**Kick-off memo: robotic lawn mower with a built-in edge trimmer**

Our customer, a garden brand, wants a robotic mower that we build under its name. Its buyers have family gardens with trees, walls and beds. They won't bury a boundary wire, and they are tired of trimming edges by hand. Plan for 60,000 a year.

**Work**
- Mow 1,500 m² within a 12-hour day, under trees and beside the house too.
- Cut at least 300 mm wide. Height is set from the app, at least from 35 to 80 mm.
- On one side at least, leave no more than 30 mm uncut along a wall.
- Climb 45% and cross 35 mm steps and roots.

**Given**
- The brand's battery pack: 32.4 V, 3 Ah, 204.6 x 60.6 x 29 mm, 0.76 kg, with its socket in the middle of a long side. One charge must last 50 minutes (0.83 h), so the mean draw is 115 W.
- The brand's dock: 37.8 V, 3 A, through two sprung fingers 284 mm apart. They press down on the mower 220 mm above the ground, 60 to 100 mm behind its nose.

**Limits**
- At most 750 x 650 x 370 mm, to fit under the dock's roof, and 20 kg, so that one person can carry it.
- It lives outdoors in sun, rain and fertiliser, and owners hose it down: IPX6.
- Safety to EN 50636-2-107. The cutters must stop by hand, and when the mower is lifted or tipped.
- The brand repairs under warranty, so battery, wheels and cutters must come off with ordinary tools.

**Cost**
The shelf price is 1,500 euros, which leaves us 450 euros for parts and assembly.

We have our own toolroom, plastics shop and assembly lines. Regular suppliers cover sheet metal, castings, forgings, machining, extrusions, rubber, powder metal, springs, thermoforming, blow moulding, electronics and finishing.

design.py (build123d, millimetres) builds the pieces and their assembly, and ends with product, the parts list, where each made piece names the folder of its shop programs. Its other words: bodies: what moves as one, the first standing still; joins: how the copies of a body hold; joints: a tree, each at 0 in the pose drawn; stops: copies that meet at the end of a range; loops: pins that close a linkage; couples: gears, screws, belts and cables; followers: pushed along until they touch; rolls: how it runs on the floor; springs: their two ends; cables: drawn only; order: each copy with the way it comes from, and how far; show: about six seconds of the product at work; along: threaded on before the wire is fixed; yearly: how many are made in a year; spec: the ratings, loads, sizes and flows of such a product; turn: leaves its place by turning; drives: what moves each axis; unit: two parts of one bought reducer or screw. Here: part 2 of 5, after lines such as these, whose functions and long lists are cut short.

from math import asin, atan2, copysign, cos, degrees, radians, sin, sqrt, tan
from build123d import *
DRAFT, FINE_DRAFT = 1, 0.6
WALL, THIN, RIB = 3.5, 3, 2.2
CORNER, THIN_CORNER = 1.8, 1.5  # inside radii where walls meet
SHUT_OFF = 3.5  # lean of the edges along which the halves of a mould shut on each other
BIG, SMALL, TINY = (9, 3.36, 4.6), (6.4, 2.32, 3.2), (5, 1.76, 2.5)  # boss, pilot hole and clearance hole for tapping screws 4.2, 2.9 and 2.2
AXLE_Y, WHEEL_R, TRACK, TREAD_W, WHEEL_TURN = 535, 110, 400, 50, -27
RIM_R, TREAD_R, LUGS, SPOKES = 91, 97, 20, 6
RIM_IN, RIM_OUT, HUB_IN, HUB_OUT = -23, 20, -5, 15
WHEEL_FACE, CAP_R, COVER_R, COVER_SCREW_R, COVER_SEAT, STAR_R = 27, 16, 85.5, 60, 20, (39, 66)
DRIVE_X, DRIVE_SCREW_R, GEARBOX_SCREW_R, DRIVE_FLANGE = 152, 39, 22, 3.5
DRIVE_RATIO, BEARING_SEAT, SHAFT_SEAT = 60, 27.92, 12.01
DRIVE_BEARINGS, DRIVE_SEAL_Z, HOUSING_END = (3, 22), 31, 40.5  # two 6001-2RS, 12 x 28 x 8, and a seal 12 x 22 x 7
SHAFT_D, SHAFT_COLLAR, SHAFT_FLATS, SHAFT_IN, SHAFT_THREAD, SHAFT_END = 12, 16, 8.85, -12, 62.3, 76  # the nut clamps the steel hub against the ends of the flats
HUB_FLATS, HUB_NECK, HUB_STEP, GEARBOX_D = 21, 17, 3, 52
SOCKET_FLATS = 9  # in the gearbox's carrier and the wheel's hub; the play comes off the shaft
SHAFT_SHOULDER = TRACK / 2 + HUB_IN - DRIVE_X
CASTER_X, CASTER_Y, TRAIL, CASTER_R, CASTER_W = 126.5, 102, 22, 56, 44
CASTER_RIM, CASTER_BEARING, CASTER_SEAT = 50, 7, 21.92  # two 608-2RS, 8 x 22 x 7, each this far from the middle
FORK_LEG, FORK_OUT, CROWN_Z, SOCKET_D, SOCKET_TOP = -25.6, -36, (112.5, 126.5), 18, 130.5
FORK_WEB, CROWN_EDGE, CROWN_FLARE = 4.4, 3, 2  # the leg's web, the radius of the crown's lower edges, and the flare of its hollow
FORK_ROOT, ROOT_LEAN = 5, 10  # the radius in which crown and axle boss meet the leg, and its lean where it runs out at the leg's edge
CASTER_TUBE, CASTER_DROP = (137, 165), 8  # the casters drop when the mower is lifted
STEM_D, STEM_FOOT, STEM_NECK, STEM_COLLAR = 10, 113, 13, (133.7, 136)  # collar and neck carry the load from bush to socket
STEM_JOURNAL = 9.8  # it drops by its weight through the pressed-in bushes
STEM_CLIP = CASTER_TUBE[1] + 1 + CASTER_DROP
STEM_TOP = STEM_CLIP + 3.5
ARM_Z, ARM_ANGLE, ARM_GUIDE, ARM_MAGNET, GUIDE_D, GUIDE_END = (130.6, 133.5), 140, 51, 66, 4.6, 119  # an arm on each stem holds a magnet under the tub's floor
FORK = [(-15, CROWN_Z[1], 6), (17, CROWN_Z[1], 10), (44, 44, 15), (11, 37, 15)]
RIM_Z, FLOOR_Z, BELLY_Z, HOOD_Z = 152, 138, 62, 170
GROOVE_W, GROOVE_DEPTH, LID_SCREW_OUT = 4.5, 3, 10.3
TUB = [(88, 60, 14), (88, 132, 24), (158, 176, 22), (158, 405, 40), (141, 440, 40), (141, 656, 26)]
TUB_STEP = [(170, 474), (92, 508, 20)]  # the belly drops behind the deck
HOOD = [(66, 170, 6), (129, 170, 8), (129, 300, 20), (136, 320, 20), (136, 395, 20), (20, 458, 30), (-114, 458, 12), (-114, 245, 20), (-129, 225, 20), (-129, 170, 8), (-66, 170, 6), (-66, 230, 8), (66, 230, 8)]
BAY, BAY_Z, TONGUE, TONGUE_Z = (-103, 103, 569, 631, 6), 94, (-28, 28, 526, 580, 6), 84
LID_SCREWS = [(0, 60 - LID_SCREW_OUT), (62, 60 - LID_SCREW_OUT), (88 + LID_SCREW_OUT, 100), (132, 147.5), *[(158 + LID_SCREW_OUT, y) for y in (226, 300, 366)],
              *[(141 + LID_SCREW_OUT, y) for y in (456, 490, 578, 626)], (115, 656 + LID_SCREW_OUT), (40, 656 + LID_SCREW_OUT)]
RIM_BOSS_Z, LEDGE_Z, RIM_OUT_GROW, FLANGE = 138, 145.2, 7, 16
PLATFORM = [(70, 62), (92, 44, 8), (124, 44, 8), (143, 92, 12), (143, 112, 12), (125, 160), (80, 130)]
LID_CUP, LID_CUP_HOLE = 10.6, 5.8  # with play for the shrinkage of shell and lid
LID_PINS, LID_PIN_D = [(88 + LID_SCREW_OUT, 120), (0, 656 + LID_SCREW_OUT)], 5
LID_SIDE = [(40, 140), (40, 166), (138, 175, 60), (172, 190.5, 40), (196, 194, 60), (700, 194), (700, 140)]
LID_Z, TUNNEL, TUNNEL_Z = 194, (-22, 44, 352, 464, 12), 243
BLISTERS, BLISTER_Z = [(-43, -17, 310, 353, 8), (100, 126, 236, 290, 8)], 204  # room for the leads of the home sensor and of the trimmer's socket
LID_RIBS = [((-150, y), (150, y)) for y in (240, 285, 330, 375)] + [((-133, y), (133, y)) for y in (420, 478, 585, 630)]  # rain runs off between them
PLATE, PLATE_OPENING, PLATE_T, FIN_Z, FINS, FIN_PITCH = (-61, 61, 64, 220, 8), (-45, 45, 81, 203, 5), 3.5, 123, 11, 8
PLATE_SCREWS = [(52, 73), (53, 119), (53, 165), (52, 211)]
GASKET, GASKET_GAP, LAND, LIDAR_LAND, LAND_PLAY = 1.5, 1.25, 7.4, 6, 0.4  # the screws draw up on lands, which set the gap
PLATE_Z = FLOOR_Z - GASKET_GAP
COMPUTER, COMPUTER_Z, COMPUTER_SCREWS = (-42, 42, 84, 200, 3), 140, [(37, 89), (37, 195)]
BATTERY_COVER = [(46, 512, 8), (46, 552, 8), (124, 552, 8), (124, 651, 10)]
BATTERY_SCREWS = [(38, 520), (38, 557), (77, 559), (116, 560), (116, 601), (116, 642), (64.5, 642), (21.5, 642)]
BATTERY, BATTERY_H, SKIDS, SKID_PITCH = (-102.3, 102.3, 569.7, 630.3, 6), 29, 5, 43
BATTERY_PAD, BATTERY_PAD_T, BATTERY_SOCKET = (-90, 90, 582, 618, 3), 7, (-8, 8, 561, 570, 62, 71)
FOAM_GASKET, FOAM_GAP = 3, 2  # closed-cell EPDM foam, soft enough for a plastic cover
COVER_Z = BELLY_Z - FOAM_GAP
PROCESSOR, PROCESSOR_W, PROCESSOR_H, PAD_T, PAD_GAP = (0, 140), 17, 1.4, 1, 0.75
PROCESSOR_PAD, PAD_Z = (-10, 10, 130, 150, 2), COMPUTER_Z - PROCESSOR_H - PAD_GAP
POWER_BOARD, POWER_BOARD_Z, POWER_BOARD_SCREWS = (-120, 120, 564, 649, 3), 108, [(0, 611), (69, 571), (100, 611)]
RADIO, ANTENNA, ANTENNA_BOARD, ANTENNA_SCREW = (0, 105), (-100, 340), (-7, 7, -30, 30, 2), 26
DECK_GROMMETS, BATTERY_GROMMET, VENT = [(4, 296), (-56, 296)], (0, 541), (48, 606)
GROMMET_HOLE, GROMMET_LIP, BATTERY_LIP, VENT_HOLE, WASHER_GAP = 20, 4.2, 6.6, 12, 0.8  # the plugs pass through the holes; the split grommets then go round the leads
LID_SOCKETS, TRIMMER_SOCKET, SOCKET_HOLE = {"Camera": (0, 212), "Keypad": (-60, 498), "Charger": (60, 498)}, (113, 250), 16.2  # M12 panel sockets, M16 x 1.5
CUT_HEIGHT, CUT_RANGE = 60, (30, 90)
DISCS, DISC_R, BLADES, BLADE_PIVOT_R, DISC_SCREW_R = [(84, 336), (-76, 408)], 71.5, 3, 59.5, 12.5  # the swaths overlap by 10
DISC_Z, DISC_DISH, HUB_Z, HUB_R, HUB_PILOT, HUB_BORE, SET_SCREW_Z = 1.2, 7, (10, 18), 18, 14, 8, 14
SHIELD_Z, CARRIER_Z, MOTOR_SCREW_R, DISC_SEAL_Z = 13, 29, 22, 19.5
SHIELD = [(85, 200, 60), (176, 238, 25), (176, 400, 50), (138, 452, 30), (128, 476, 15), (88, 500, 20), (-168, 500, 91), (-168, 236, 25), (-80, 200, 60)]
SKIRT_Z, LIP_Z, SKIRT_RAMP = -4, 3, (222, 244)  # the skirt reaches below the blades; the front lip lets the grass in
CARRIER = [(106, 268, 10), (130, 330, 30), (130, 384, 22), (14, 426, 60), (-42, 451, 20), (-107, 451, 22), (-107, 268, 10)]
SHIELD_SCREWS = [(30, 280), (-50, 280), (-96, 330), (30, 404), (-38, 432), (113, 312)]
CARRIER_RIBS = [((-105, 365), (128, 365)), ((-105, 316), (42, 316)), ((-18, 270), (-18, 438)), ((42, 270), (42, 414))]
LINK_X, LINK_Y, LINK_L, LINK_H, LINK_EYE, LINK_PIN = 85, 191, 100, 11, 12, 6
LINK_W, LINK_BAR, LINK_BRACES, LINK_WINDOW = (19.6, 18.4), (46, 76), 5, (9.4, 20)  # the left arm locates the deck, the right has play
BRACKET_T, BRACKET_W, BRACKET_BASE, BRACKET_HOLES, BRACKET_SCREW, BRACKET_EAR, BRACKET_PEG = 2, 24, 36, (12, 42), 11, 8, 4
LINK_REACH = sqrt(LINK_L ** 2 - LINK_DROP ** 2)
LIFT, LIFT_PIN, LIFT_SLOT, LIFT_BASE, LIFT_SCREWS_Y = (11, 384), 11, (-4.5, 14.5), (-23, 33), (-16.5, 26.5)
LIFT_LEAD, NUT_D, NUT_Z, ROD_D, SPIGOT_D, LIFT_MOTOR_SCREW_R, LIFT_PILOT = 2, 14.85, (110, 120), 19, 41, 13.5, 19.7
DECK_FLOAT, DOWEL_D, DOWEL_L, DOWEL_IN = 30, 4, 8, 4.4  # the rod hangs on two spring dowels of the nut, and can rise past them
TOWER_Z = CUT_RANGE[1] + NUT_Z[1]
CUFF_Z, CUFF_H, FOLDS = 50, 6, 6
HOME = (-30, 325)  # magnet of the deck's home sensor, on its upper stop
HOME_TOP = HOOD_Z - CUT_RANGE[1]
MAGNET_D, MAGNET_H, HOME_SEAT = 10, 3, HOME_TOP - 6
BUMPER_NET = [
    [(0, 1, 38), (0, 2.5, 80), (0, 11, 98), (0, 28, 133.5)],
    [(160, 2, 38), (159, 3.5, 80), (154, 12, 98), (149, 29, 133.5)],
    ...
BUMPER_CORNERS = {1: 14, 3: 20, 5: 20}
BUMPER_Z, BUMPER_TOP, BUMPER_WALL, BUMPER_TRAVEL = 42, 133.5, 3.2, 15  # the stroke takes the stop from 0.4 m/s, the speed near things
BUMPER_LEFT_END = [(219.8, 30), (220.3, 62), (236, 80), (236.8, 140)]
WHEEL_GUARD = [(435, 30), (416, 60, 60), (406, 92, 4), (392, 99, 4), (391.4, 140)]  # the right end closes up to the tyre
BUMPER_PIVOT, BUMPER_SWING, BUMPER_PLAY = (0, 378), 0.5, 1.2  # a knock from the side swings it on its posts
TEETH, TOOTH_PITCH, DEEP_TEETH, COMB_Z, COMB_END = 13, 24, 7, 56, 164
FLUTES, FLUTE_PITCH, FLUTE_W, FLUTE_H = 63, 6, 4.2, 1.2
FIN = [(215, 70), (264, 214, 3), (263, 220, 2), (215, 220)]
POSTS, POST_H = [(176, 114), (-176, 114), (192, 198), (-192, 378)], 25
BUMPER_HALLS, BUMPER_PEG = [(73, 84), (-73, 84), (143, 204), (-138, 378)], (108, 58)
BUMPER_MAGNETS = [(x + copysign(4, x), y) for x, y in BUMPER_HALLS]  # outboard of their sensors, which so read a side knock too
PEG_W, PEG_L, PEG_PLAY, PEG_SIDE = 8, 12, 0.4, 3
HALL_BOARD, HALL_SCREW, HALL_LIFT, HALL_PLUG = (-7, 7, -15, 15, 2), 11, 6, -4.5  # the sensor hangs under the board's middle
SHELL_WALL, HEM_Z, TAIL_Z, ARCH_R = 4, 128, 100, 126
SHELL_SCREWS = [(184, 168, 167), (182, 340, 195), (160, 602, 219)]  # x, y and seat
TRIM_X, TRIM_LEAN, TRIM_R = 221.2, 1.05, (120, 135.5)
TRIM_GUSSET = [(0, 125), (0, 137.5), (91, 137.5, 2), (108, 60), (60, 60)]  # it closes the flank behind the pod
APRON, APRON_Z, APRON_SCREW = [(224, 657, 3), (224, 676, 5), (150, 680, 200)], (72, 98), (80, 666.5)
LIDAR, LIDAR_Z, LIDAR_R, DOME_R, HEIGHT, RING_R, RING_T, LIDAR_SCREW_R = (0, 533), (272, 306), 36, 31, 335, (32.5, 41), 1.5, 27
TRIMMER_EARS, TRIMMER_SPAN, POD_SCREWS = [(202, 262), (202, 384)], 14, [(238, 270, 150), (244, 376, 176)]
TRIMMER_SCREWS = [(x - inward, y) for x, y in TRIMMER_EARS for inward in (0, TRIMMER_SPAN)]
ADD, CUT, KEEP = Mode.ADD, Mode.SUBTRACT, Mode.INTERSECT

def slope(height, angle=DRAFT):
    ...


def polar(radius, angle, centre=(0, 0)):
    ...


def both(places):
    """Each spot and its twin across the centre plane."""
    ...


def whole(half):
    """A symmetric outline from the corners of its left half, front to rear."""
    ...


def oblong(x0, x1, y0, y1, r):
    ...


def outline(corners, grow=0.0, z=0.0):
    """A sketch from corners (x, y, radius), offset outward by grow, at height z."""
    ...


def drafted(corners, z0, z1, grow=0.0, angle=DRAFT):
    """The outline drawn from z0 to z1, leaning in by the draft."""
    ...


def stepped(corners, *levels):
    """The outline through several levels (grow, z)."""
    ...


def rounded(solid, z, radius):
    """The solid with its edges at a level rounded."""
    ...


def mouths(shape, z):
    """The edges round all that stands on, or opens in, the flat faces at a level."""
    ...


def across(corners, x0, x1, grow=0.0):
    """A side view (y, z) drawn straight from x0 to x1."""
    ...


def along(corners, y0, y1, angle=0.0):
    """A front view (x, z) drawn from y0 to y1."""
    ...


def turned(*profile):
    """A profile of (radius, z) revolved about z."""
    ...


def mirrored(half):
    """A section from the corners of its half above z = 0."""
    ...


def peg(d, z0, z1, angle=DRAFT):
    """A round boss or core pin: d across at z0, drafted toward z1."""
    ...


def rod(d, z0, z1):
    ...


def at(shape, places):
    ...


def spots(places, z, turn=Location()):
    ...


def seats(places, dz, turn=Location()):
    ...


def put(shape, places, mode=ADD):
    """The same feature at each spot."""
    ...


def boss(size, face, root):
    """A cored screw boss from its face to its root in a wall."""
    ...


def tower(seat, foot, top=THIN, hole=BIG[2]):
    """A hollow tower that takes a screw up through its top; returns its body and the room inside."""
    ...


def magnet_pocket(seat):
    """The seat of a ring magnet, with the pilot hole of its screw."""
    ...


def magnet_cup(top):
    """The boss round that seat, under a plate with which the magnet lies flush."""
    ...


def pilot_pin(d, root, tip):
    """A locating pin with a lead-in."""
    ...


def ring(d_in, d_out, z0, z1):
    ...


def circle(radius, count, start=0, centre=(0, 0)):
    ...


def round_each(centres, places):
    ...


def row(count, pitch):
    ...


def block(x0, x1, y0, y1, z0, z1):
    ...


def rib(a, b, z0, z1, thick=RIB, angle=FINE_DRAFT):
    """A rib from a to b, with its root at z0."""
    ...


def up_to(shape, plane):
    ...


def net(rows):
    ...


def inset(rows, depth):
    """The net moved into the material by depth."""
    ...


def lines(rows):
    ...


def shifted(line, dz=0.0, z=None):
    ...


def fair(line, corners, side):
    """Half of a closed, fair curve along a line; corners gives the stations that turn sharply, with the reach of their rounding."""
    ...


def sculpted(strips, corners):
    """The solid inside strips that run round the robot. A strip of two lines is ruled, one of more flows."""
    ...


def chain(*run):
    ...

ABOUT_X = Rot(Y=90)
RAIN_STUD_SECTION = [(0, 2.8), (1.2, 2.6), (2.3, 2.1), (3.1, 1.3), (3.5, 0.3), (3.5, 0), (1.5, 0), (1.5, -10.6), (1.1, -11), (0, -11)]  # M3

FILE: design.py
def make_rain_stud():
    with BuildPart() as stud:
        with BuildSketch(Plane.XZ):
            with BuildLine():
                ThreePointArc(*RAIN_STUD_SECTION[0:5:2])
                Polyline(*RAIN_STUD_SECTION[4:], RAIN_STUD_SECTION[0])
            make_face()
        revolve(axis=Axis.Z)
    return stud.part


def make_right_arch_trim(gusset=None):
    inner, outer = TRIM_R
    seat = ARCH_R - 0.15
    with BuildPart() as trim:
        with BuildSketch(Plane.XZ):
            add(outline([(outer, 0), (outer - 0.2, 2.6), (inner + 6, 8.8), (inner, 8.8), (inner + 0.1, 7.8), (inner + 2.6, 5.6), (inner + 3.2, -22), (seat - 0.4, -22), (seat + 0.1, 5.6, 1.2),
                         (outer - 3, 0.8), (outer - 2.8, 0)]))
        revolve(axis=Axis.Z)
        if gusset:
            add(drafted(gusset, 0, 2).cut(rod(2 * outer - 3, -1, 3)))
        add(along([(-150, -30), (-9.6, -30), (-10.4, 20), (-150, 20)], -150, 150), mode=CUT)
    return trim.part


def make_left_arch_trim():
    return make_right_arch_trim(TRIM_GUSSET)


def make_apron():
    low, high = APRON_Z
    with BuildPart() as apron:
        add(drafted(whole(APRON), low, high, 0, 1.5))
        add(drafted(whole(APRON), low - 1, high - THIN, -THIN, 1.5), mode=CUT)
        body, room = tower(RIM_BOSS_Z, high - 1.5)
        put(body, both([APRON_SCREW]))
        put(room, both([APRON_SCREW]), CUT)
        add([rib((x, APRON[0][1] + 2), (x, APRON[1][1] - 1), high - 1, low + 4) for x in row(4, 110)])
    return apron.part


# ---------------------------------------------------------------- bumper
def bumper_face(depth):
    return chain(*lines(inset(net(BUMPER_NET), depth))[:-1], shifted(lines(inset(net(BUMPER_NET), depth))[-1], z=BUMPER_TOP))


def under_comb(grow=0.0):
    """All that lies under the bumper's lower edge, with the gaps between the teeth."""
    teeth = row(TEETH, TOOTH_PITCH)
    half = [2.1 if abs(k - TEETH // 2) <= DEEP_TEETH // 2 else 3.7 for k in range(TEETH)]  # at the root
    taper = slope(COMB_Z - 30, SHUT_OFF)
    edges = [-COMB_END, *(x + side * w for x, w in zip(teeth, half) for side in (-1, 1)), COMB_END]
    gaps = [along([(a - taper - grow, 30), (b + taper + grow, 30), (b + grow, COMB_Z + grow), (a - grow, COMB_Z + grow)], -60, 34) for a, b in zip(edges[::2], edges[1::2])]
    return block(-320, 320, -70, 520, 0, BUMPER_Z + grow).fuse(*gaps)


def flutes():
    """The fine upright ribs across the nose; they run out on the chamfer toward the corners."""
    foot, belt, knee = (fair(line, BUMPER_CORNERS, 1).edge() for line in lines(net(BUMPER_NET))[:3])
    ribs = []
    for run in row(FLUTES, FLUTE_PITCH)[FLUTES // 2:]:
        middle = belt.position_at(run / belt.length)
        along_it = belt.tangent_at(run / belt.length)
        out = Vector(along_it.Y, -along_it.X)
        low, high = (edge.intersect(Plane(middle, z_dir=along_it)).vertices().sort_by_distance(middle)[0].center() for edge in (foot, knee))
        high = middle + (high - middle) * min(0.88, (FLUTES // 2 * FLUTE_PITCH + 4 - run) / 36)
        sections = [Wire.make_polygon([p + along_it * (side * (FLUTE_W / 2 - slope(p.Z - low.Z, FINE_DRAFT))) + out * rise for side, rise in ((-1, -1), (1, -1), (1, FLUTE_H), (-1, FLUTE_H))]) for p in (low, middle, high)]
        ribs.append(Solid.make_loft(sections, ruled=True))
    return ribs + [r.mirror(Plane.YZ) for r in ribs[1:]]


def bumper_ears():
    """Outlines of the ears that hang on the posts and carry the magnets."""
    (px, py), (mx, my), (gx, gy), wall = POSTS[0], BUMPER_MAGNETS[0], BUMPER_PEG, 208
    front = [[(mx - 10, 29), (gx + 20, 29.6), (gx + 15, gy + 16, 8), (mx + 9, gy + 16, 4), (mx + 9, my + 9, 7), (mx - 10, my + 9, 7)],
             [(wall, py - 10), (wall, py + 18), (px - 10, py + 9, 8), (px - 10, py - 10, 8)]]
    sides = [[(copysign(wall, x), y - 20), (copysign(wall, x), y + 12), (x, y + 12, 20), (u - copysign(9, x), v + 9, 7), (u - copysign(9, x), v - 9, 7), (x, y - 16, 20)] for (x, y), (u, v) in zip(POSTS[2:], BUMPER_MAGNETS[2:])]
    return [*front, *([(-x, *rest) for x, *rest in corners] for corners in front), *sides]


def make_bumper():
    outer, inner = bumper_face(0), bumper_face(BUMPER_WALL)
    with BuildPart() as bumper:
        add(sculpted([*outer, [outer[-1][-1], inner[-1][-1]], *inner, [inner[0][0], outer[0][0]]], BUMPER_CORNERS))
        add(flutes())
        tooth = [(3, 40), (13, 40, 6), (20.5, 50, 8), (22, 117), (12.8, 98), (4.2, 80)]
        add([across(tooth, x - 3, x + 3) & drafted(oblong(x - 1, x + 1, 0, 24, 0), 39, 120, 0, -FINE_DRAFT) for x in row(DEEP_TEETH, TOOTH_PITCH)])
        fin = lambda wall: up_to(drafted(FIN, BUMPER_Z - 2 - wall, 70, -wall, 2), Plane((FIN[1][0], FIN[1][1], 49.5 - wall), z_dir=(0.2, -0.065, 1)))
        add(fin(0).cut(block(200, 226.5, 60, 230, 0, 90)))
        add(fin(BUMPER_WALL), mode=CUT)
        add([drafted(ear, BUMPER_TOP, BUMPER_TOP - WALL) for ear in bumper_ears()])
        put(magnet_cup(BUMPER_TOP), BUMPER_MAGNETS)
        put(magnet_pocket(BUMPER_TOP - MAGNET_H), BUMPER_MAGNETS, CUT)
        put(peg(4.4, BUMPER_TOP + 1, 125, -DRAFT), POSTS, CUT)
        slot = oblong(-PEG_W / 2 - PEG_SIDE, PEG_W / 2 + PEG_SIDE, -PEG_L / 2 - BUMPER_TRAVEL, PEG_L / 2 + BUMPER_PLAY, 2.5)
        put(drafted(slot, BUMPER_TOP + 1, 125, 0, -FINE_DRAFT), both([BUMPER_PEG]), CUT)  # the slots only end the stroke; the posts centre the bumper
        add(under_comb(), mode=CUT)
        add([across([*end, (520, 140), (520, 30)], *side) for end, side in ((BUMPER_LEFT_END, (0, 300)), (WHEEL_GUARD, (-300, 0)))], mode=CUT)
    return bumper.part


# ---------------------------------------------------------------- chassis
OVER = Rot(X=180)
EAR_Z, POST_TOP, PEG_END = RIM_Z - WALL, BUMPER_TOP + POST_H, BUMPER_TOP - WALL - PEG_PLAY
LID_TOP = RIM_Z + WALL
CASTERS = both([(CASTER_X, CASTER_Y)])
ARM_GUIDES, LIFT_MAGNETS = (both([polar(reach, ARM_ANGLE, CASTERS[0])]) for reach in (ARM_GUIDE, ARM_MAGNET))
HALLS = [*((x, y, FLOOR_Z + WALL) for x, y in BUMPER_HALLS), (*HOME, HOOD_Z + WALL), *((x, y, FLOOR_Z + WALL) for x, y in LIFT_MAGNETS)]
ANTENNA_SCREWS = [(ANTENNA[0], ANTENNA[1] + dy, HOOD_Z + WALL) for dy in (ANTENNA_SCREW, -ANTENNA_SCREW)]
HALL_SCREWS = [(x, y + dy, z) for x, y, z in HALLS for dy in (HALL_SCREW, -HALL_SCREW)]
HOOD_SCREWS = both([(LINK_X, LINK_Y + dy) for dy in (BRACKET_SCREW, -BRACKET_SCREW)])
DRIVE_SCREWS = circle(DRIVE_SCREW_R, 4, 45)
LIFT_MOTOR_SCREWS = circle(LIFT_MOTOR_SCREW_R, 4, 45)
LIDAR_SCREWS = circle(LIDAR_SCREW_R, 4, 45)


def on_axle(x):
    """Both sides of the rear axle, x from the centre plane; z points outward and x up."""
    return [Plane((side * x, AXLE_Y, WHEEL_R), x_dir=(0, 0, 1), z_dir=(side, 0, 0)).location for side in (1, -1)]


def blind_boss(floor, depth=12):
    """A boss that stands inside and takes a screw from below without opening the floor; returns it and its pilot hole."""
    return peg(BIG[0], floor + WALL / 2, floor + depth + 2.5), peg(BIG[1], floor - GASKET_GAP - 0.1, floor + depth, FINE_DRAFT)


def ear(root, x, y, r=10):
    """Outline of a lug from the rim out to a screw."""
    side = copysign(1, x)
    return [(side * root, y - r - 5), (x + side * r, y - r + 1, r - 2), (x + side * r, y + r - 1, r - 2), (side * root, y + r + 5)]


def tub_body(wall=0.0):
    """The tub's outside; with wall, the room inside it."""
    edge, nook = CORNER + WALL - wall, CORNER + wall
    front = drafted(whole([(200, 20), (200, 450), *TUB_STEP]), FLOOR_Z + wall, BELLY_Z - 5, wall, -DRAFT)
    body = drafted(whole(TUB), RIM_Z + wall, BELLY_Z + wall, -wall).cut(rounded(front, FLOOR_Z + wall, nook)).solid()
    return body.fillet(edge, body.edges().filter_by_position(Axis.Z, BELLY_Z - 1, RIM_Z - 1))


def tub_rooms(wall=0.0):
    """The hood over the deck and the battery's bay with its tongue; with wall, as seen from inside."""
    rooms = [(HOOD, FLOOR_Z, HOOD_Z), (oblong(*BAY), BELLY_Z, BAY_Z), (oblong(*TONGUE), BELLY_Z, TONGUE_Z)]
    return [rounded(drafted(corners, low + (1 if wall else -1), high + wall, wall), high + wall, CORNER + wall) for corners, low, high in rooms]


def tub_outriggers():
    """The platforms of the casters and the lugs of the bumper's posts; all that stands on them has a radius at its root."""
    plates = [PLATFORM, [(-x, *rest) for x, *rest in PLATFORM], *(ear(min(abs(x) - 40, 150), x, y, 17.5) for x, y in POSTS)]
    with BuildPart() as outriggers:
        add([drafted(corners, RIM_Z, EAR_Z) for corners in plates])
        put(turned((0, RIM_Z - 1), (15.8, RIM_Z - 1), (12.2, POST_TOP + WALL), (0, POST_TOP + WALL)), POSTS)  # the bumper's posts hang in these cups
        add([rib(caster, post, RIM_Z - 1, RIM_Z + 8, THIN) for caster, post in zip(CASTERS, POSTS)])
        put(turned((0, CASTER_TUBE[0]), (9, CASTER_TUBE[0]), (9.2, RIM_Z), (9, CASTER_TUBE[1]), (0, CASTER_TUBE[1])), spots(CASTERS, 0, Rot(Z=-90)))
        add([rib((x, y), (copysign(u, x), v), EAR_Z + 1, FLOOR_Z + 3) for x, y in CASTERS for u, v in ((86, 78), (86, 120), (112, 149))])
        put(drafted(oblong(-PEG_W / 2, PEG_W / 2, -PEG_L / 2, PEG_L / 2, 3), PEG_END, EAR_Z + 0.8, -0.05, -FINE_DRAFT), both([BUMPER_PEG]))  # they stop the bumper
        for spot, caster in zip(both([BUMPER_PEG]), CASTERS):  # braced to the casters' tubes; the bumper's ear slides under the brace
            brace = [rib(spot, caster, root, tip, THIN) for root, tip in ((EAR_Z + 1, BUMPER_TOP + PEG_PLAY), (RIM_Z - 1, RIM_Z + 8))]
            add([part.cut(peg(30, 130, FLOOR_Z).moved(Pos(*caster))) for part in brace])
        fillet(mouths(outriggers.part, RIM_Z) + mouths(outriggers.part, EAR_Z), THIN_CORNER)
    return outriggers.part

def make_tub():
    with BuildPart() as tub:
        add(tub_body())
        add(stepped(whole(TUB), (-1, LEDGE_Z), (RIM_OUT_GROW - 0.1, LEDGE_Z + 1), (RIM_OUT_GROW, RIM_Z)))
        fillet(tub.edges().filter_by_position(Axis.Z, LEDGE_Z, LEDGE_Z + 0.5), THIN_CORNER)
        add([tub_outriggers(), *(drafted(ear(150, x, y), RIM_Z, EAR_Z) for x, y in TRIMMER_EARS)])
        put(peg(BIG[0], RIM_Z, RIM_BOSS_Z), both([*LID_SCREWS, APRON_SCREW]) + TRIMMER_SCREWS)
        put(pilot_pin(LID_PIN_D, RIM_Z - 0.5, LID_TOP + 3).fuse(peg(BIG[0], RIM_Z, EAR_Z)), LID_PINS)
        add([rib((TUB[2][0] - 2, y + dy), (x + 1, y + dy), EAR_Z + 1, RIM_BOSS_Z + 0.5) for x, y in TRIMMER_EARS for dy in (3.6, -3.6)])
        put(peg(61, 0, -13, -DRAFT), on_axle(DRIVE_X))
        fillet(tub.edges(Select.NEW), THIN_CORNER)
        put(boss(BIG, 0, -13), [side * Pos(x, y) for side in on_axle(DRIVE_X) for x, y in DRIVE_SCREWS])
        add(tub_body(WALL), mode=CUT)
        add(tub_rooms(WALL))
        fillet(mouths(tub.part, FLOOR_Z + WALL) + mouths(tub.part, BELLY_Z + WALL), CORNER)
        add([rib((x, TUB_STEP[1][1] + 3.5), (x, TUB[-1][1] - 3.8), BELLY_Z + 2, WHEEL_R - 28) for x in (-88, -54, 54, 88)])
        add(tub_rooms(), mode=CUT)
        fillet(mouths(tub.part, FLOOR_Z), CORNER + WALL)  # the mouth of the battery's bay stays square, for its gasket
        put(peg(GUIDE_D, FLOOR_Z + 1.5, GUIDE_END, FINE_DRAFT), ARM_GUIDES)  # they keep the sensor arms from turning
        groove = [drafted(whole(TUB), RIM_Z - GROOVE_DEPTH, RIM_Z + 1, grow, angle) for grow, angle in ((GROOVE_W - 0.1, -2), (0.1, 2))]
        add(groove[0].cut(groove[1]), mode=CUT)
        put(turned((0, HOOD_Z - CUFF_H), (SPIGOT_D / 2, HOOD_Z - CUFF_H), (SPIGOT_D / 2 + 0.1, HOOD_Z + 1), (SPIGOT_D / 2 - 0.4, TOWER_Z + WALL), (0, TOWER_Z + WALL)), [LIFT])
        fillet(mouths(tub.part, HOOD_Z + WALL), THIN_CORNER)
        blind = [(blind_boss(z), places) for z, places in ((FLOOR_Z, both(PLATE_SCREWS)), (BELLY_Z, both(BATTERY_SCREWS)), (HOOD_Z, HOOD_SCREWS))]
        add([b for (body, _), places in blind for b in at(body, places)])
        put(peg(LAND, FLOOR_Z, PLATE_Z), both(PLATE_SCREWS))
        put(pilot_pin(BRACKET_PEG, HOOD_Z + 0.5, HOOD_Z - THIN), both([(LINK_X, LINK_Y)]))
        add([boss(TINY, z + HALL_LIFT, z - 0.5).moved(Pos(x, y)) for x, y, z in HALL_SCREWS + ANTENNA_SCREWS])
        put(boss(SMALL, POWER_BOARD_Z, BAY_Z + WALL - 2), both(POWER_BOARD_SCREWS))
        holes = [h for (_, pilot), places in blind for h in at(pilot, places)]
        holes += at(peg(BIG[1], RIM_Z + 0.1, RIM_BOSS_Z - 1, FINE_DRAFT), both(LID_SCREWS)) + at(peg(BIG[1], RIM_BOSS_Z - 0.1, RIM_Z + 1, FINE_DRAFT), both([APRON_SCREW]) + TRIMMER_SCREWS)
        middle = sum(CASTER_TUBE) / 2
        holes += at(turned((0, CASTER_TUBE[0]), (6.03, CASTER_TUBE[0]), (5.88, middle), (6.03, CASTER_TUBE[1]), (0, CASTER_TUBE[1])), CASTERS)  # two flanged bushes 10 x 12 x 7
        holes += at(peg(BIG[1], PEG_END - 0.1, EAR_Z, FINE_DRAFT), both([BUMPER_PEG])) + at(peg(4.6, POST_TOP + WALL + 1, POST_TOP - 1), POSTS)
        holes += at(rounded(turned((0, EAR_Z - 1), (13.5, EAR_Z - 1), (9.5, POST_TOP), (0, POST_TOP)), POST_TOP, THIN_CORNER), POSTS)
        holes += at(peg(GEARBOX_D + 0.8, 1, -17, FINE_DRAFT), on_axle(DRIVE_X))  # the collars pilot the gearboxes
        holes += at(peg(SPIGOT_D - 5.4, HOOD_Z - CUFF_H - 1, TOWER_Z, FINE_DRAFT), [LIFT]) + at(peg(LIFT_PILOT + 0.4, TOWER_Z + 5, TOWER_Z - 1), [LIFT])
        holes += at(drafted(oblong(-DOWEL_IN - DOWEL_L - 0.8, DOWEL_IN + DOWEL_L + 0.8, -2.7, 2.7, 1), TOWER_Z + 5, TOWER_Z - 1), [LIFT])  # the nut's dowels pass here
        holes += at(peg(3.5, TOWER_Z + 5, TOWER_Z - 1), round_each([LIFT], LIFT_MOTOR_SCREWS))
        holes += at(peg(GROMMET_HOLE + 0.15, HOOD_Z + 4, HOOD_Z - 1), DECK_GROMMETS) + at(peg(GROMMET_HOLE + 0.15, TONGUE_Z + 4, TONGUE_Z - 1), [BATTERY_GROMMET])
        holes += [drafted(oblong(*PLATE_OPENING), FLOOR_Z + 4, FLOOR_Z - 1), *at(peg(SOCKET_HOLE + 0.15, HOOD_Z + 4, HOOD_Z - 1), [TRIMMER_SOCKET])]
        add(holes, mode=CUT)
    return tub.part


def make_rim_seal():
    low, height = RIM_Z - GROOVE_DEPTH, GROOVE_DEPTH + 0.7
    side = lambda middle, bulge: stepped(whole(TUB), (middle, low), (middle + bulge, low + height / 2), (middle, low + height))
    with BuildPart() as seal:
        add(side(GROOVE_W / 2 + 0.9, 0.9))
        add(side(GROOVE_W / 2 - 0.9, -0.9), mode=CUT)
    return seal.part


def lid_body(wall=0.0):
    edge, nook, seat = CORNER + WALL - wall, CORNER + wall, LIDAR_Z[0] - GASKET_GAP - wall
    dome = (drafted(whole(TUB), RIM_Z - wall, LID_Z + 5, -wall) & across(LID_SIDE, -200, 200, -wall)).solid()
    dome = dome.fillet(edge, [e for e in dome.edges() if e.bounding_box().min.Z > LID_TOP])
    pedestal = peg(2 * (LIDAR_R - wall), seat, LID_Z - 5, -DRAFT).moved(Pos(*LIDAR))  # its outer edge stays square, for the gasket
    humps = [rounded(drafted(oblong(*size), LID_Z - 5, top - wall, -wall), top - wall, edge) for size, top in ((TUNNEL, TUNNEL_Z), *((size, BLISTER_Z) for size in BLISTERS))]
    body = dome.fuse(rounded(pedestal, seat, edge) if wall else pedestal, *humps).solid()
    return body.fillet(nook, mouths(body, LID_Z - wall))


def make_lid():
    with BuildPart() as lid:
        add(lid_body())
        add([drafted(corners, RIM_Z, LID_TOP, grow) for corners, grow in ((whole(TUB), FLANGE), *((ear(140, x, y + 1), 1) for x, y, _ in both(SHELL_SCREWS)))])
        fillet(mouths(lid.part, LID_TOP), CORNER)
        add([rib(a, b, LID_Z - 0.5, LID_Z + 8) for a, b in LID_RIBS])
        towers = [(Pos(x, y), *tower(z, RIM_Z + 1.5, hole=LID_CUP_HOLE)) for x, y, z in both(SHELL_SCREWS)]
        add([body.moved(place) for place, body, _ in towers])
        put(turned((LID_CUP / 2, -0.5), (7.45, -0.5), (7.4, 3), (6.4, 3), (LID_CUP / 2, 0.5)), seats(both(SHELL_SCREWS), 0))  # cups lead the shell's bosses in
        add([lid_body(WALL), *(room.moved(place) for place, _, room in towers)], mode=CUT)
        put(peg(BIG[2] + 0.1, LID_TOP + 1, RIM_Z - 1), both(LID_SCREWS), CUT)
        r = LID_PIN_D / 2 + 0.1
        add([drafted(oblong(-r, r, -r - play, r + play, r - 0.05), RIM_Z - 0.1, LID_TOP + 1, 0, -DRAFT).moved(Pos(*spot)) for spot, play in zip(LID_PINS, (0, 1))], mode=CUT)  # a hole and a slot
        put(peg(SOCKET_HOLE + 0.15, LID_Z + 0.5, LID_Z - 5), LID_SOCKETS.values(), CUT)
        put(peg(VENT_HOLE + 0.15, LID_Z + 0.5, LID_Z - 5), [VENT], CUT)
        put(peg(LIDAR_LAND, LIDAR_Z[0] - GASKET_GAP, LIDAR_Z[0]), round_each([LIDAR], LIDAR_SCREWS))
        put(peg(3.5, LIDAR_Z[0], LIDAR_Z[0] - 6), round_each([LIDAR], LIDAR_SCREWS), CUT)
        put(peg(22, LIDAR_Z[0], LIDAR_Z[0] - 6), [LIDAR], CUT)
    return lid.part


def gasket(outer, inner, screws, land=LAND, thick=GASKET):
    with BuildPart() as sheet:
        with BuildSketch():
            add(outer)
            add(inner, mode=CUT)
            with Locations(*screws):
                Circle((land + LAND_PLAY) / 2, mode=CUT)
        extrude(amount=thick)
    return sheet.part


def make_plate_gasket():
    return gasket(outline(oblong(*PLATE)), outline(oblong(*PLATE_OPENING)), both(PLATE_SCREWS))


BATTERY_OPENING = whole([(TONGUE[1] + 1, TONGUE[2] - 1, 7), (TONGUE[1] + 1, BAY[2] - 1, 2), (BAY[1] + 1, BAY[2] - 1, 7), (BAY[1] + 1, BAY[3] + 1, 7)])


def make_battery_gasket():
    return gasket(outline(whole(BATTERY_COVER)), outline(BATTERY_OPENING), both(BATTERY_SCREWS), thick=FOAM_GASKET)


def make_lidar_gasket():
    return gasket(Face(Wire.make_circle(LIDAR_R)), Face(Wire.make_circle(LIDAR_R / 2)), LIDAR_SCREWS, LIDAR_LAND)


def make_finned_plate(stock=0.0):
    """With stock, the casting before its sealing face is milled and its posts are tapped."""
    under = PLATE_Z - PLATE_T
    with BuildPart() as plate:
        add(drafted(oblong(*PLATE), under, PLATE_Z + stock, 0, 2))
        add([rib((x, PLATE_OPENING[2]), (x, PLATE_OPENING[3]), under + 0.5, FIN_Z, 2.8, 2) for x in row(FINS, FIN_PITCH)])
        add(drafted(oblong(*PLATE_OPENING), PLATE_Z - 1, PLATE_Z + 0.6, -1, 2))  # pilot in the gasket's opening
        add(drafted(oblong(*PROCESSOR_PAD), PLATE_Z, PAD_Z, 0, 2))
        put(turned((0, under - 3), (3, under - 3), (3.1, under), (3, COMPUTER_Z), (0, COMPUTER_Z)), both(COMPUTER_SCREWS))
        put(peg(BIG[2] + 0.3, PLATE_Z + 1, under - 1, 2), both(PLATE_SCREWS), CUT)
        if not stock:
            put(rod(3, COMPUTER_Z - 6, COMPUTER_Z).fuse(rod(2.5, COMPUTER_Z - 7.2, COMPUTER_Z)), both(COMPUTER_SCREWS), CUT)  # M3
    return plate.part


def make_battery_cover():
    under = COVER_Z - THIN
    skid = across([(596, under + 1), (596, under), (632, under - 7, 20), (644, under - 7, 2), (646, under + 1)], -10, 10)
    with BuildPart() as cover:
        add(drafted(whole(BATTERY_COVER), COVER_Z, under))
        put(skid & drafted(oblong(-1.6, 1.6, 590, 650, 0), under + 1, under - 8), [(x, 0) for x in row(SKIDS, SKID_PITCH)])
        put(peg(LAND, COVER_Z, BELLY_Z), both(BATTERY_SCREWS))
        put(peg(BIG[2], under, BELLY_Z, -FINE_DRAFT), both(BATTERY_SCREWS), CUT)
    return cover.part


def make_battery():
    with BuildPart() as pack:
        extrude(outline(oblong(*BATTERY), z=COVER_Z), BATTERY_H, dir=(0, 0, 1))
        chamfer(pack.faces().sort_by(Axis.Z)[-1].edges(), 1.5)
        add(block(*BATTERY_SOCKET))  # keyed socket, in reach under the cover's tongue
    return pack.part


def make_battery_pad():
    with BuildPart() as pad:
        extrude(outline(oblong(*BATTERY_PAD)), BATTERY_PAD_T, dir=(0, 0, 1))
    return pad.part


def make_thermal_pad():
    with BuildPart() as pad:
        extrude(outline(oblong(*PROCESSOR_PAD), -1), PAD_T, dir=(0, 0, 1))
    return pad.part


# ---------------------------------------------------------------- wheel drives; z runs outward along the axle
GEARBOX_SCREWS = circle(GEARBOX_SCREW_R, 4)
COVER_SCREWS = circle(COVER_SCREW_R, 3, 30)


def flatted(d, flats, z0, z1, angle=0.0):
    """A round with two flats."""
    return peg(d, z0, z1, angle) & drafted(oblong(-d, d, -flats / 2, flats / 2, 0), z0, z1, 0, angle)


def make_drive_housing(stock=0.0):
    """With stock, the moulding before its seats are bored."""
    seat = DRIVE_BEARINGS[1] + 8
    with BuildPart() as housing:
        add(drafted([(*polar(DRIVE_SCREW_R + 9, 45 + 90 * k), 7) for k in range(4)], 0, DRIVE_FLANGE))
        add(turned((0, 0), (17, 0), (16.6, seat + 2.5), (14.2, seat + 3.5), (14.1, HOUSING_END), (0, HOUSING_END)))
        add([rib(polar(15, a), polar(31, a), DRIVE_FLANGE - 1, 24) & turned((0, 0), (32, 0), (15, 26), (0, 26)) for a in range(45, 360, 90)])
        add(ring(54.4, 59.6, 0, 1.5), mode=CUT)  # O-ring 55 x 2
        put(peg(BIG[2] + 0.1, DRIVE_FLANGE + 0.5, -1), DRIVE_SCREWS + GEARBOX_SCREWS, CUT)
        bore, floor, lean = BEARING_SEAT / 2 - stock, DRIVE_SEAL_Z + 7, 1.6 * stock
        add(turned((0, 0), (bore + 0.5, 0), (bore, 0.5), (bore - lean, seat - stock), (11 - stock, seat - stock), (11 - stock - lean / 3, floor), (8, floor), (7.9, HOUSING_END), (0, HOUSING_END)), mode=CUT)
    return housing.part


def make_drive_shaft():
    first, second = DRIVE_BEARINGS
    r, collar = SHAFT_SEAT / 2, SHAFT_COLLAR / 2
    with BuildPart() as shaft:
        with BuildSketch(Plane.XZ):
            Polygon((0, SHAFT_IN), (r - 0.5, SHAFT_IN), (r, SHAFT_IN + 0.5), (r, first + 8), (collar, first + 8), (collar, second), (r, second), (r, SHAFT_THREAD - 0.5), (r - 0.5, SHAFT_THREAD),
                    (3.1, SHAFT_THREAD), (3.1, SHAFT_THREAD + 2), (4, SHAFT_THREAD + 2), (4, SHAFT_END - 0.8), (3.2, SHAFT_END), (slope(2, 30), SHAFT_END), (0, SHAFT_END - 2), align=None)  # M8, with a centre hole
        revolve(axis=Axis.Z)
        add([block(-r, r, y, y + 3, z0, z1) for y in (SHAFT_FLATS / 2, -SHAFT_FLATS / 2 - 3) for z0, z1 in ((SHAFT_IN, 1), (SHAFT_SHOULDER, SHAFT_THREAD))], mode=CUT)
    return shaft.part


def make_drive_motor():
    with BuildPart() as case:
        add(turned((12, 3), (13.95, 3), (13.95, 0), (26, 0), (26, -48), (21, -48), (21, -100), (19, -102), (0, -102), (0, -96), (12.5, -96), (12.5, -20), (12, -20)))
        put(rod(4, -9, 0), GEARBOX_SCREWS, CUT)
    return case.part


def make_drive_rotor():
    with BuildPart() as rotor:
        add(turned((0, -95.9), (12.4, -95.9), (12.4, -50), (4, -50), (4, -20.1), (0, -20.1)))
    return rotor.part


def make_drive_carrier():
    with BuildPart() as carrier:
        add(rod(23.9, -20, 1))
        add(flatted(SHAFT_D + 0.04, SOCKET_FLATS + 0.04, SHAFT_IN - 1, 1), mode=CUT)
    return carrier.part


def wheel_hub_hexagon(z0, z1):
    return drafted([(*spot, 2) for spot in circle(HUB_FLATS / sqrt(3), 6)], z0, z1, 0, 0)


def wheel_hub_bore(z0, z1):
    return flatted(SHAFT_D + 0.06, SOCKET_FLATS + 0.05, z0, z1)


def wheel_hub_body():
    return rod(HUB_NECK, HUB_IN, HUB_OUT).fuse(wheel_hub_hexagon(HUB_IN + HUB_STEP, HUB_OUT - HUB_STEP))


def make_wheel_hub():  # the wheel is moulded round its hexagon
    with BuildPart() as hub:
        add(wheel_hub_body())
        add(wheel_hub_bore(HUB_IN, HUB_OUT), mode=CUT)
    return hub.part


def make_wheel():
    face, web = WHEEL_FACE, WHEEL_FACE - WALL
    with BuildPart() as wheel:
        with BuildSketch(Plane.XZ):
            add(outline([(RIM_R, RIM_IN), (RIM_R - 0.5, RIM_OUT), (79, RIM_OUT, CORNER), (76, face), (CAP_R + 0.1, face), (CAP_R - 0.05, HUB_OUT, CORNER), (3, HUB_OUT), (3, HUB_IN), (HUB_FLATS / 2 + 3.8, HUB_IN),
                         (HUB_FLATS / 2 + 4.05, HUB_OUT - WALL, CORNER), (CAP_R + 2.8, HUB_OUT - WALL), (CAP_R + 3.1, web, CORNER), (73.5, web, CORNER), (76.5, RIM_OUT - WALL),
                         (RIM_R - 4, RIM_OUT - WALL, CORNER), (RIM_R - 3.4, RIM_IN)]))
        revolve(axis=Axis.Z)
        inside = turned((0, HUB_IN + 2), (20, HUB_IN + 2), (RIM_R - 2, RIM_IN + 4), (RIM_R - 2, RIM_OUT - 2), (77.5, RIM_OUT - 2), (74.5, web + 1), (CAP_R + 2, web + 1), (CAP_R + 2, HUB_OUT - 2), (0, HUB_OUT - 2))
        add([rib(polar(7, a), polar(RIM_R, a), face, RIM_IN, 2.4) & inside for a in range(0, 360, 360 // SPOKES)])
        add([rib(polar(RIM_R - 2, a), polar(RIM_R + 1.6, a), RIM_IN, RIM_OUT - 6, 3) for a in range(15, 360, 30)])  # they key the tread
        put(peg(12.6, web + 1, COVER_SEAT - THIN), COVER_SCREWS)
        put(peg(7, COVER_SEAT, face + 1, -DRAFT).fuse(rod(SMALL[2], 10, face)), COVER_SCREWS, CUT)
        add(wheel_hub_body(), mode=CUT)
    return wheel.part


def make_tread():
    half = TREAD_W / 2
    section = lambda z, root, tip, top: Wire.make_polygon([(TREAD_R - 2, -root, z), (top, -tip, z), (top, tip, z), (TREAD_R - 2, root, z)])
    lug = lambda side: Solid.make_loft([section(0, 10, 3, WHEEL_R), section(side * (half - 6), 9.6, 2.2, WHEEL_R - 0.5), section(side * (half - 0.2), 8.6, 7.6, TREAD_R - 1)], ruled=True)
    with BuildPart() as tread:
        with BuildSketch(Plane.XZ):
            Polygon((TREAD_R, 0), (TREAD_R - 0.5, half - 1), (TREAD_R - 1.5, half), (COVER_R + 1.4, half), (COVER_R + 1, RIM_OUT), (RIM_R - 0.5, RIM_OUT), (RIM_R, RIM_IN), (RIM_R - 2, RIM_IN),
                    (RIM_R - 1.8, -half), (TREAD_R - 1.5, -half), (TREAD_R - 0.5, 1 - half), align=None)
        revolve(axis=Axis.Z)
        add([lug(side).moved(Rot(Z=(k + (1 - side) / 4) * 360 / LUGS)) for side in (1, -1) for k in range(LUGS)])
        add([rib(polar(RIM_R - 2, a), polar(RIM_R + 1.6, a), RIM_IN, RIM_OUT - 6, 3) for a in range(15, 360, 30)], mode=CUT)
    return tread.part


def make_wheel_cover():
    face, top = WHEEL_FACE, WHEEL_FACE + THIN
    tip, end = STAR_R
    star = [corner for a in range(0, 360, 360 // SPOKES) for corner in ((*polar(tip, a - 30), 2), (*polar(end - 12, a - 13), 3), (*polar(end, a - 13), 2), (*polar(end, a + 13), 2), (*polar(end - 12, a + 13), 3))]
    with BuildPart() as cover:
        with BuildSketch(Plane.XZ):
            Polygon((0, face), (79, face), (COVER_R - 3.2, face - 1.8), (COVER_R - 3, RIM_OUT), (COVER_R, RIM_OUT), (COVER_R - 0.3, top - 3), (80, top), (0, top), align=None)
        revolve(axis=Axis.Z)
        add(drafted(star, face - 1, top + 1, 0, -10), mode=CUT)
        put(boss(SMALL, COVER_SEAT, face + 0.5), COVER_SCREWS)
    return cover.part


def make_hub_cap():
    face, top = WHEEL_FACE, WHEEL_FACE + 3.5
    with BuildPart() as cap:
        with BuildSketch(Plane.XZ):
            Polygon((0, top), (CAP_R + 1, top), (CAP_R + 3, top - 1.5), (CAP_R + 3.1, face), (CAP_R + 0.13, face), (CAP_R + 0.02, face - 8), (CAP_R - 0.6, face - 9), (CAP_R - 1.8, face - 9), (CAP_R - 2, top - 2), (0, top - 2), align=None)
        revolve(axis=Axis.Z)
        grip = turned((CAP_R - 1, face), (CAP_R + 0.45, face), (CAP_R + 0.35, face - 6), (CAP_R - 0.2, face - 7.5), (CAP_R - 1, face - 7.5))
        add([grip & rib(polar(CAP_R - 2, a), polar(CAP_R + 2, a), face, face - 8, 1.6) for a in range(15, 360, 30)])  # crush ribs
    return cap.part


# ---------------------------------------------------------------- casters; the origin lies on the floor under the stem
STEM_SEAT = STEM_D - 0.08
CASTER_AXLE = Pos(0, TRAIL, CASTER_R) * ABOUT_X


def sideways(shape):
    """A shape drawn in (y, z, x), stood up."""
    return shape.moved(Plane.YZ.location)


def make_caster_fork():
    low, high = CROWN_Z
    half, top, floor = SOCKET_D / 2 + 0.2, high - 0.4, FORK_LEG - FORK_WEB
    section, collar = [(-half, low, CROWN_EDGE), (half, low, CROWN_EDGE), (half, top, 1), (-half, top, 1)], rod(SOCKET_D, low - 2, high + 2)
    crown = drafted(section, FORK_LEG - 1, half + 1, 0.2, FINE_DRAFT)
    axle_boss = turned((0, FORK_LEG - 1), (7, FORK_LEG - 1), (6.1, -CASTER_BEARING - 7), (0, -CASTER_BEARING - 7)).moved(Pos(TRAIL, CASTER_R))
    roots = block(-50, 50, 0, high + 20, FORK_LEG - 1, FORK_LEG).fuse(crown, axle_boss)
    hollow = [outline(oblong(WALL - half - flare, half - WALL + flare, low + WALL - flare, top - WALL, THIN_CORNER), -slope(x - FORK_OUT, FINE_DRAFT), x).outer_wire()
              for x, flare in ((FORK_OUT, CROWN_FLARE), (floor - CORNER, CROWN_FLARE), (FORK_LEG + FORK_ROOT / 2, 0), (0, 0))]  # it opens behind the root, to keep the wall even
    with BuildPart() as fork:
        add(sideways(drafted(FORK, FORK_LEG, FORK_OUT)))
        add(sideways(crown) & collar.fuse(block(-40, 0, -half - 1, half + 1, low - 2, high + 2)))
        add(sideways(axle_boss))
        add(sideways(roots.fillet(FORK_ROOT, mouths(roots, FORK_LEG)) & drafted(FORK, FORK_LEG, FORK_LEG + FORK_ROOT + 1, 0, ROOT_LEAN)))
        add(peg(SOCKET_D - 0.4, high - 2, SOCKET_TOP))
        add(sideways(rounded(drafted(FORK, floor, FORK_OUT - 1, -WALL, -DRAFT), floor, CORNER)), mode=CUT)
        add(sideways(Solid.make_loft(hollow, ruled=True)).cut(collar), mode=CUT)
        add(peg(8.1, -CASTER_BEARING - 7, FORK_OUT, -FINE_DRAFT).moved(CASTER_AXLE), mode=CUT)
        add(rod(STEM_SEAT, low - 2, SOCKET_TOP), mode=CUT)
    return fork.part


STEM_SECTION = [(0, STEM_FOOT), (4.4, STEM_FOOT), (5, STEM_FOOT + 0.6), (5, SOCKET_TOP), (STEM_NECK / 2, SOCKET_TOP), (STEM_NECK / 2, STEM_COLLAR[0]), (8.25, STEM_COLLAR[0]), (8.25, STEM_COLLAR[1]),
                (STEM_JOURNAL / 2, STEM_COLLAR[1]), (STEM_JOURNAL / 2, STEM_TOP - 0.6), (4.4, STEM_TOP), (0, STEM_TOP)]


def make_caster_stem():
    with BuildPart() as stem:
        with BuildSketch(Plane.XZ):
            Polygon(*STEM_SECTION, align=None)
        revolve(axis=Axis.Z)
        add(ring(8, 12, STEM_CLIP, STEM_CLIP + 1.05), mode=CUT)  # E-clip DIN 6799 8
    return stem.part


def make_sensor_arm():
    """It rides on the stem's neck, and drops with the caster."""
    low, high = ARM_Z
    end, magnet = ARM_MAGNET + 8, [(ARM_MAGNET, 0)]
    with BuildPart() as arm:
        add(drafted([(-11, -11, 10), (end, -8, 7), (end, 8, 7), (-11, 11, 10)], high, low))
        put(magnet_cup(high), magnet)
        put(magnet_pocket(high - MAGNET_H), magnet, CUT)
        add([peg(STEM_NECK + 0.3, low, high, -FINE_DRAFT), peg(GUIDE_D + 1, low, high, -DRAFT).moved(Pos(ARM_GUIDE, 0))], mode=CUT)
    return arm.part


def make_caster_hub(stock=0.0):
    """With stock, the moulding before its seats are bored."""
    seat, edge, bore = CASTER_BEARING, CASTER_W / 2 - 2, CASTER_SEAT / 2 - stock
    with BuildPart() as hub:
        with BuildSketch(Plane.XZ):
            add(outline(mirrored([(CASTER_RIM, 0), (CASTER_RIM - 0.3, edge), (CASTER_RIM - 2.8, edge), (CASTER_RIM - 3.1, 1.5, THIN_CORNER), (13.6, 1.5, THIN_CORNER), (13.4, seat + 7.5),
                                  (bore + 0.5, seat + 7.5), (bore, seat + 7), (bore - stock / 2, seat + stock), (10.2, seat + stock), (10.1, 0)])))  # two bearings 608-2RS
        revolve(axis=Axis.Z)
        add([rib(polar(12.5, a), polar(CASTER_RIM - 2, a), 0, side * 12, 1.8) for a in range(0, 360, 60) for side in (1, -1)])
    return hub.part


def make_caster_tyre():
    half = CASTER_W / 2
    with BuildPart() as tyre:
        with BuildSketch(Plane.XZ):
            Polygon(*mirrored([(CASTER_R, 0), (CASTER_R - 0.6, half), (CASTER_RIM - 2, half), (CASTER_RIM - 2.1, half - 2), (CASTER_RIM - 0.3, half - 2), (CASTER_RIM, 0)]), align=None)
        revolve(axis=Axis.Z)
        fillet([e for e in tyre.edges().filter_by(GeomType.CIRCLE) if abs(e.radius - CASTER_R + 0.6) < 0.01], 5)
    return tyre.part


# ---------------------------------------------------------------- deck and lift; the deck's heights count from the blades
DECK = Pos(0, 0, CUT_HEIGHT)
DECK_LINK_Y = LINK_Y + LINK_REACH
MOTOR_SCREWS, DISC_SCREWS = circle(MOTOR_SCREW_R, 3, 30), circle(DISC_SCREW_R, 3, 60)
CARRIER_SCREWS = both([(LINK_X, DECK_LINK_Y + dy) for dy in (BRACKET_SCREW, -BRACKET_SCREW)]) + [(LIFT[0], LIFT[1] + dy) for dy in LIFT_SCREWS_Y]
BLADE_ANGLES = [30 + 360 * k / BLADES for k in range(BLADES)]
ROD_PIN_Z = CUT_HEIGHT + CARRIER_Z + LIFT_PIN
ROD_TOP = CUT_HEIGHT + NUT_Z[1]

def make_deck_carrier():
    top, under, foot = CARRIER_Z, CARRIER_Z - WALL, SHIELD_Z + THIN
    with BuildPart() as carrier:
        add(rounded(drafted(CARRIER, foot, top), top, THIN))
        add(rounded(drafted(CARRIER, foot - 1, under, -THIN), under, CORNER), mode=CUT)
        add([rib(a, b, under + 0.5, foot + 1) for a, b in CARRIER_RIBS])
        put(peg(BIG[0], under + 0.5, foot), SHIELD_SCREWS + CARRIER_SCREWS)
        put(peg(28, under + 0.5, DISC_SEAL_Z), DISCS)
        put(pilot_pin(BRACKET_PEG, top - 0.5, top + THIN), both([(LINK_X, DECK_LINK_Y)]))
        put(peg(MAGNET_D + 7, top - 0.5, HOME_TOP), [HOME])
        put(peg(MAGNET_D + 2, under - 1, HOME_SEAT - 2.5).cut(peg(SMALL[0], HOME_SEAT, HOME_SEAT - 7.5)), [HOME], CUT)
        put(magnet_pocket(HOME_SEAT), [HOME], CUT)
        put(peg(BIG[1], foot - 0.1, top - 1.5, FINE_DRAFT), SHIELD_SCREWS, CUT)
        put(peg(BIG[1], top + 0.1, foot + 1.5, FINE_DRAFT), CARRIER_SCREWS, CUT)
        put(peg(22.06, DISC_SEAL_Z, DISC_SEAL_Z + 7, FINE_DRAFT).fuse(rod(14.2, top - 3, top + 1)), DISCS, CUT)  # shaft seal 10 x 22 x 7
        put(peg(BIG[2], under - 1, top + 1), round_each(DISCS, MOTOR_SCREWS), CUT)
    return carrier.part


def under_skirt(rise=0.0):
    """All that lies under the shield's lower edge."""
    front, rear = SKIRT_RAMP
    return across([(100, -80), (600, -80), (600, SKIRT_Z + rise), (rear, SKIRT_Z + rise), (front, LIP_Z + rise), (100, LIP_Z + rise)], -250, 250)


def make_deck_shield():
    top = SHIELD_Z + THIN
    with BuildPart() as shield:
        add(drafted(SHIELD, SKIRT_Z - 1, top, 0, 2))
        fillet(shield.faces().sort_by(Axis.Z)[-1].edges(), THIN_CORNER + THIN)
        add([rounded(drafted(SHIELD, SKIRT_Z - 2, SHIELD_Z, -THIN, 2), SHIELD_Z, THIN_CORNER), under_skirt()], mode=CUT)
        add([rib((x, 208), (x, CARRIER[0][1] - 2), top - 0.5, top + 6) for x in row(4, 38)])
        add([rib((x, CARRIER[-2][1] + 3), (x, 492), top - 0.5, top + 6) for x in row(4, 50)])
        put(rod(2 * HUB_R + 4, SHIELD_Z - 1, top + 1), DISCS, CUT)
        put(rod(BIG[2], SHIELD_Z - 1, top + 1), SHIELD_SCREWS, CUT)
    return shield.part


def u_bracket(side_view, screws):
    """A strip bent to a U on an inside radius of one thickness; side_view is the outline of its ears."""
    half, t = BRACKET_W / 2, BRACKET_T
    section = lambda wall: along([(wall - half, wall, 2 * t - wall), (half - wall, wall, 2 * t - wall), (half - wall, 60 + wall), (wall - half, 60 + wall)], -50, 50)
    return (section(0).cut(section(t)) & across(side_view, -half - 1, half + 1)).cut(*at(rod(BIG[2], -1, t + 1), [(0, y) for y in screws]))


LINK_EAR = [(BRACKET_BASE / 2, -1), (BRACKET_BASE / 2, 16), (6.5, BRACKET_HOLES[1] + BRACKET_EAR, 6), (-6.5, BRACKET_HOLES[1] + BRACKET_EAR, 6), (-BRACKET_BASE / 2, 16), (-BRACKET_BASE / 2, -1)]
LIFT_EAR = [(LIFT_BASE[1], -1), (LIFT_BASE[1], 6), (LIFT_BASE[1] - 10, LIFT_PIN + BRACKET_EAR, 5), (LIFT_BASE[0] + 10, LIFT_PIN + BRACKET_EAR, 5), (LIFT_BASE[0], 6), (LIFT_BASE[0], -1)]
PIN_HOLE, PIN_ROUGH = LINK_PIN + 0.1, LINK_PIN - 0.2  # the links' joints are moulded or punched small, and reamed


def make_link_bracket():
    with BuildPart() as bracket:
        add(u_bracket(LINK_EAR, (BRACKET_SCREW, -BRACKET_SCREW)))
        with BuildSketch(Plane.YZ):
            with Locations(*((0, z) for z in BRACKET_HOLES)):
                Circle(LINK_PIN / 2)
        extrude(amount=BRACKET_W, both=True, mode=CUT)
        add(rod(BRACKET_PEG + 0.1, 0, BRACKET_T), mode=CUT)
    return bracket.part


def make_lift_bracket():
    with BuildPart() as bracket:
        add(u_bracket(LIFT_EAR, LIFT_SCREWS_Y))
        with BuildSketch(Plane.YZ):
            with Locations((sum(LIFT_SLOT) / 2, LIFT_PIN)):
                SlotCenterToCenter(LIFT_SLOT[1] - LIFT_SLOT[0], PIN_HOLE)
        extrude(amount=BRACKET_W, both=True, mode=CUT)
    return bracket.part


def make_deck_link(bore=LINK_PIN):
    """Two arms, and a braced bar that keeps them in step. The screws of the brackets are driven through the windows."""
    (front, rear), (gap, reach), web = LINK_BAR, LINK_WINDOW, 1.3
    arms, span = list(zip((LINK_X, -LINK_X), LINK_W)), LINK_X - LINK_W[1] / 2
    pitch = 2 * span / LINK_BRACES
    with BuildPart() as link:
        for top in (LINK_H / 2, -LINK_H / 2):
            floor = copysign(web, top)
            add(drafted(oblong(-LINK_X, LINK_X, front, rear, 0), 0, top))
            add(drafted(oblong(-span, span, front + 2.6, rear - 2.6, 1), floor, top, 0, -DRAFT), mode=CUT)
            add([rib((x - side * pitch / 2, front + 1.5), (x + side * pitch / 2, rear - 1.5), floor / 2, top * 0.95) for x in row(LINK_BRACES, pitch) for side in (1, -1)])
            for x, width in arms:
                add(drafted(oblong(x - width / 2 + 0.3, x + width / 2 - 0.3, 0, LINK_L, 0), 0, top))
                add(drafted(oblong(x - width / 2 + 3, x + width / 2 - 3, reach + 3, LINK_L - reach - 3, 1), floor, top, 0, -DRAFT), mode=CUT)
                add([drafted(oblong(x - gap / 2, x + gap / 2, y - reach, y + reach, 1), 0, top, 0, -DRAFT) for y in (0, LINK_L)], mode=CUT)
        for x, width in arms:
            half, eyes = width / 2, [Pos(x, y) * Rot(Y=copysign(90, x)) for y in (0, LINK_L)]
            put(turned(*mirrored([(0, half), (LINK_EYE / 2 - 0.5, half), (LINK_EYE / 2, half - 0.5)])), eyes)
            put(turned((0, half), (LINK_PIN / 2 + 0.5, half), (bore / 2, half - 0.5 - (LINK_PIN - bore) / 2), (bore / 2, -half), (0, -half)), eyes, CUT)
    return link.part


PIN_GROOVE = (-BRACKET_W - 1.25, -BRACKET_W - 0.5)  # E-clip DIN 6799 5
PIN_SECTION = [(0, 1.6), (4.1, 1.6), (4.5, 1.2), (4.5, 0), (2.97, 0), (2.97, -BRACKET_W - 2.5), (2.5, -BRACKET_W - 3), (0, -BRACKET_W - 3)]


def make_link_pin():
    with BuildPart() as pin:
        with BuildSketch(Plane.XZ):
            Polygon(*PIN_SECTION, align=None)
        revolve(axis=Axis.Z)
        add(ring(5, 8, *PIN_GROOVE), mode=CUT)
    return pin.part


ROD_FOOT, ROD_BORE, ROD_FLOOR = ROD_PIN_Z - 5, 15, ROD_PIN_Z + 7.5
DOWEL_Z, DOWEL_SLOT = CUT_HEIGHT + sum(NUT_Z) / 2, DOWEL_D + 0.2
ROD_SLOT = (DOWEL_Z - DECK_FLOAT - 2, DOWEL_Z - 0.05)  # centres of its ends
DOWELS = [Rot(Z=angle) * Pos(DOWEL_IN, 0, DOWEL_Z) * ABOUT_X for angle in (0, 180)]


def make_lift_rod():
    r, bore = ROD_D / 2, ROD_BORE / 2
    with BuildPart() as lift_rod:
        with BuildSketch(Plane.XZ):
            Polygon((0, ROD_FOOT), (r - 0.5, ROD_FOOT), (r, ROD_FOOT + 0.5), (r, ROD_TOP - 0.5), (r - 0.5, ROD_TOP), (bore + 0.5, ROD_TOP), (bore, ROD_TOP - 0.5),
                    (bore, ROD_FLOOR), (0, ROD_FLOOR - slope(bore, 20)), align=None)
        revolve(axis=Axis.Z)
        with BuildSketch(Plane.YZ):
            with Locations((0, ROD_PIN_Z)):
                Circle(PIN_HOLE / 2)
            with Locations((0, sum(ROD_SLOT) / 2)):
                SlotCenterToCenter(ROD_SLOT[1] - ROD_SLOT[0], DOWEL_SLOT, rotation=90)
        extrude(amount=ROD_D, both=True, mode=CUT)
    return lift_rod.part
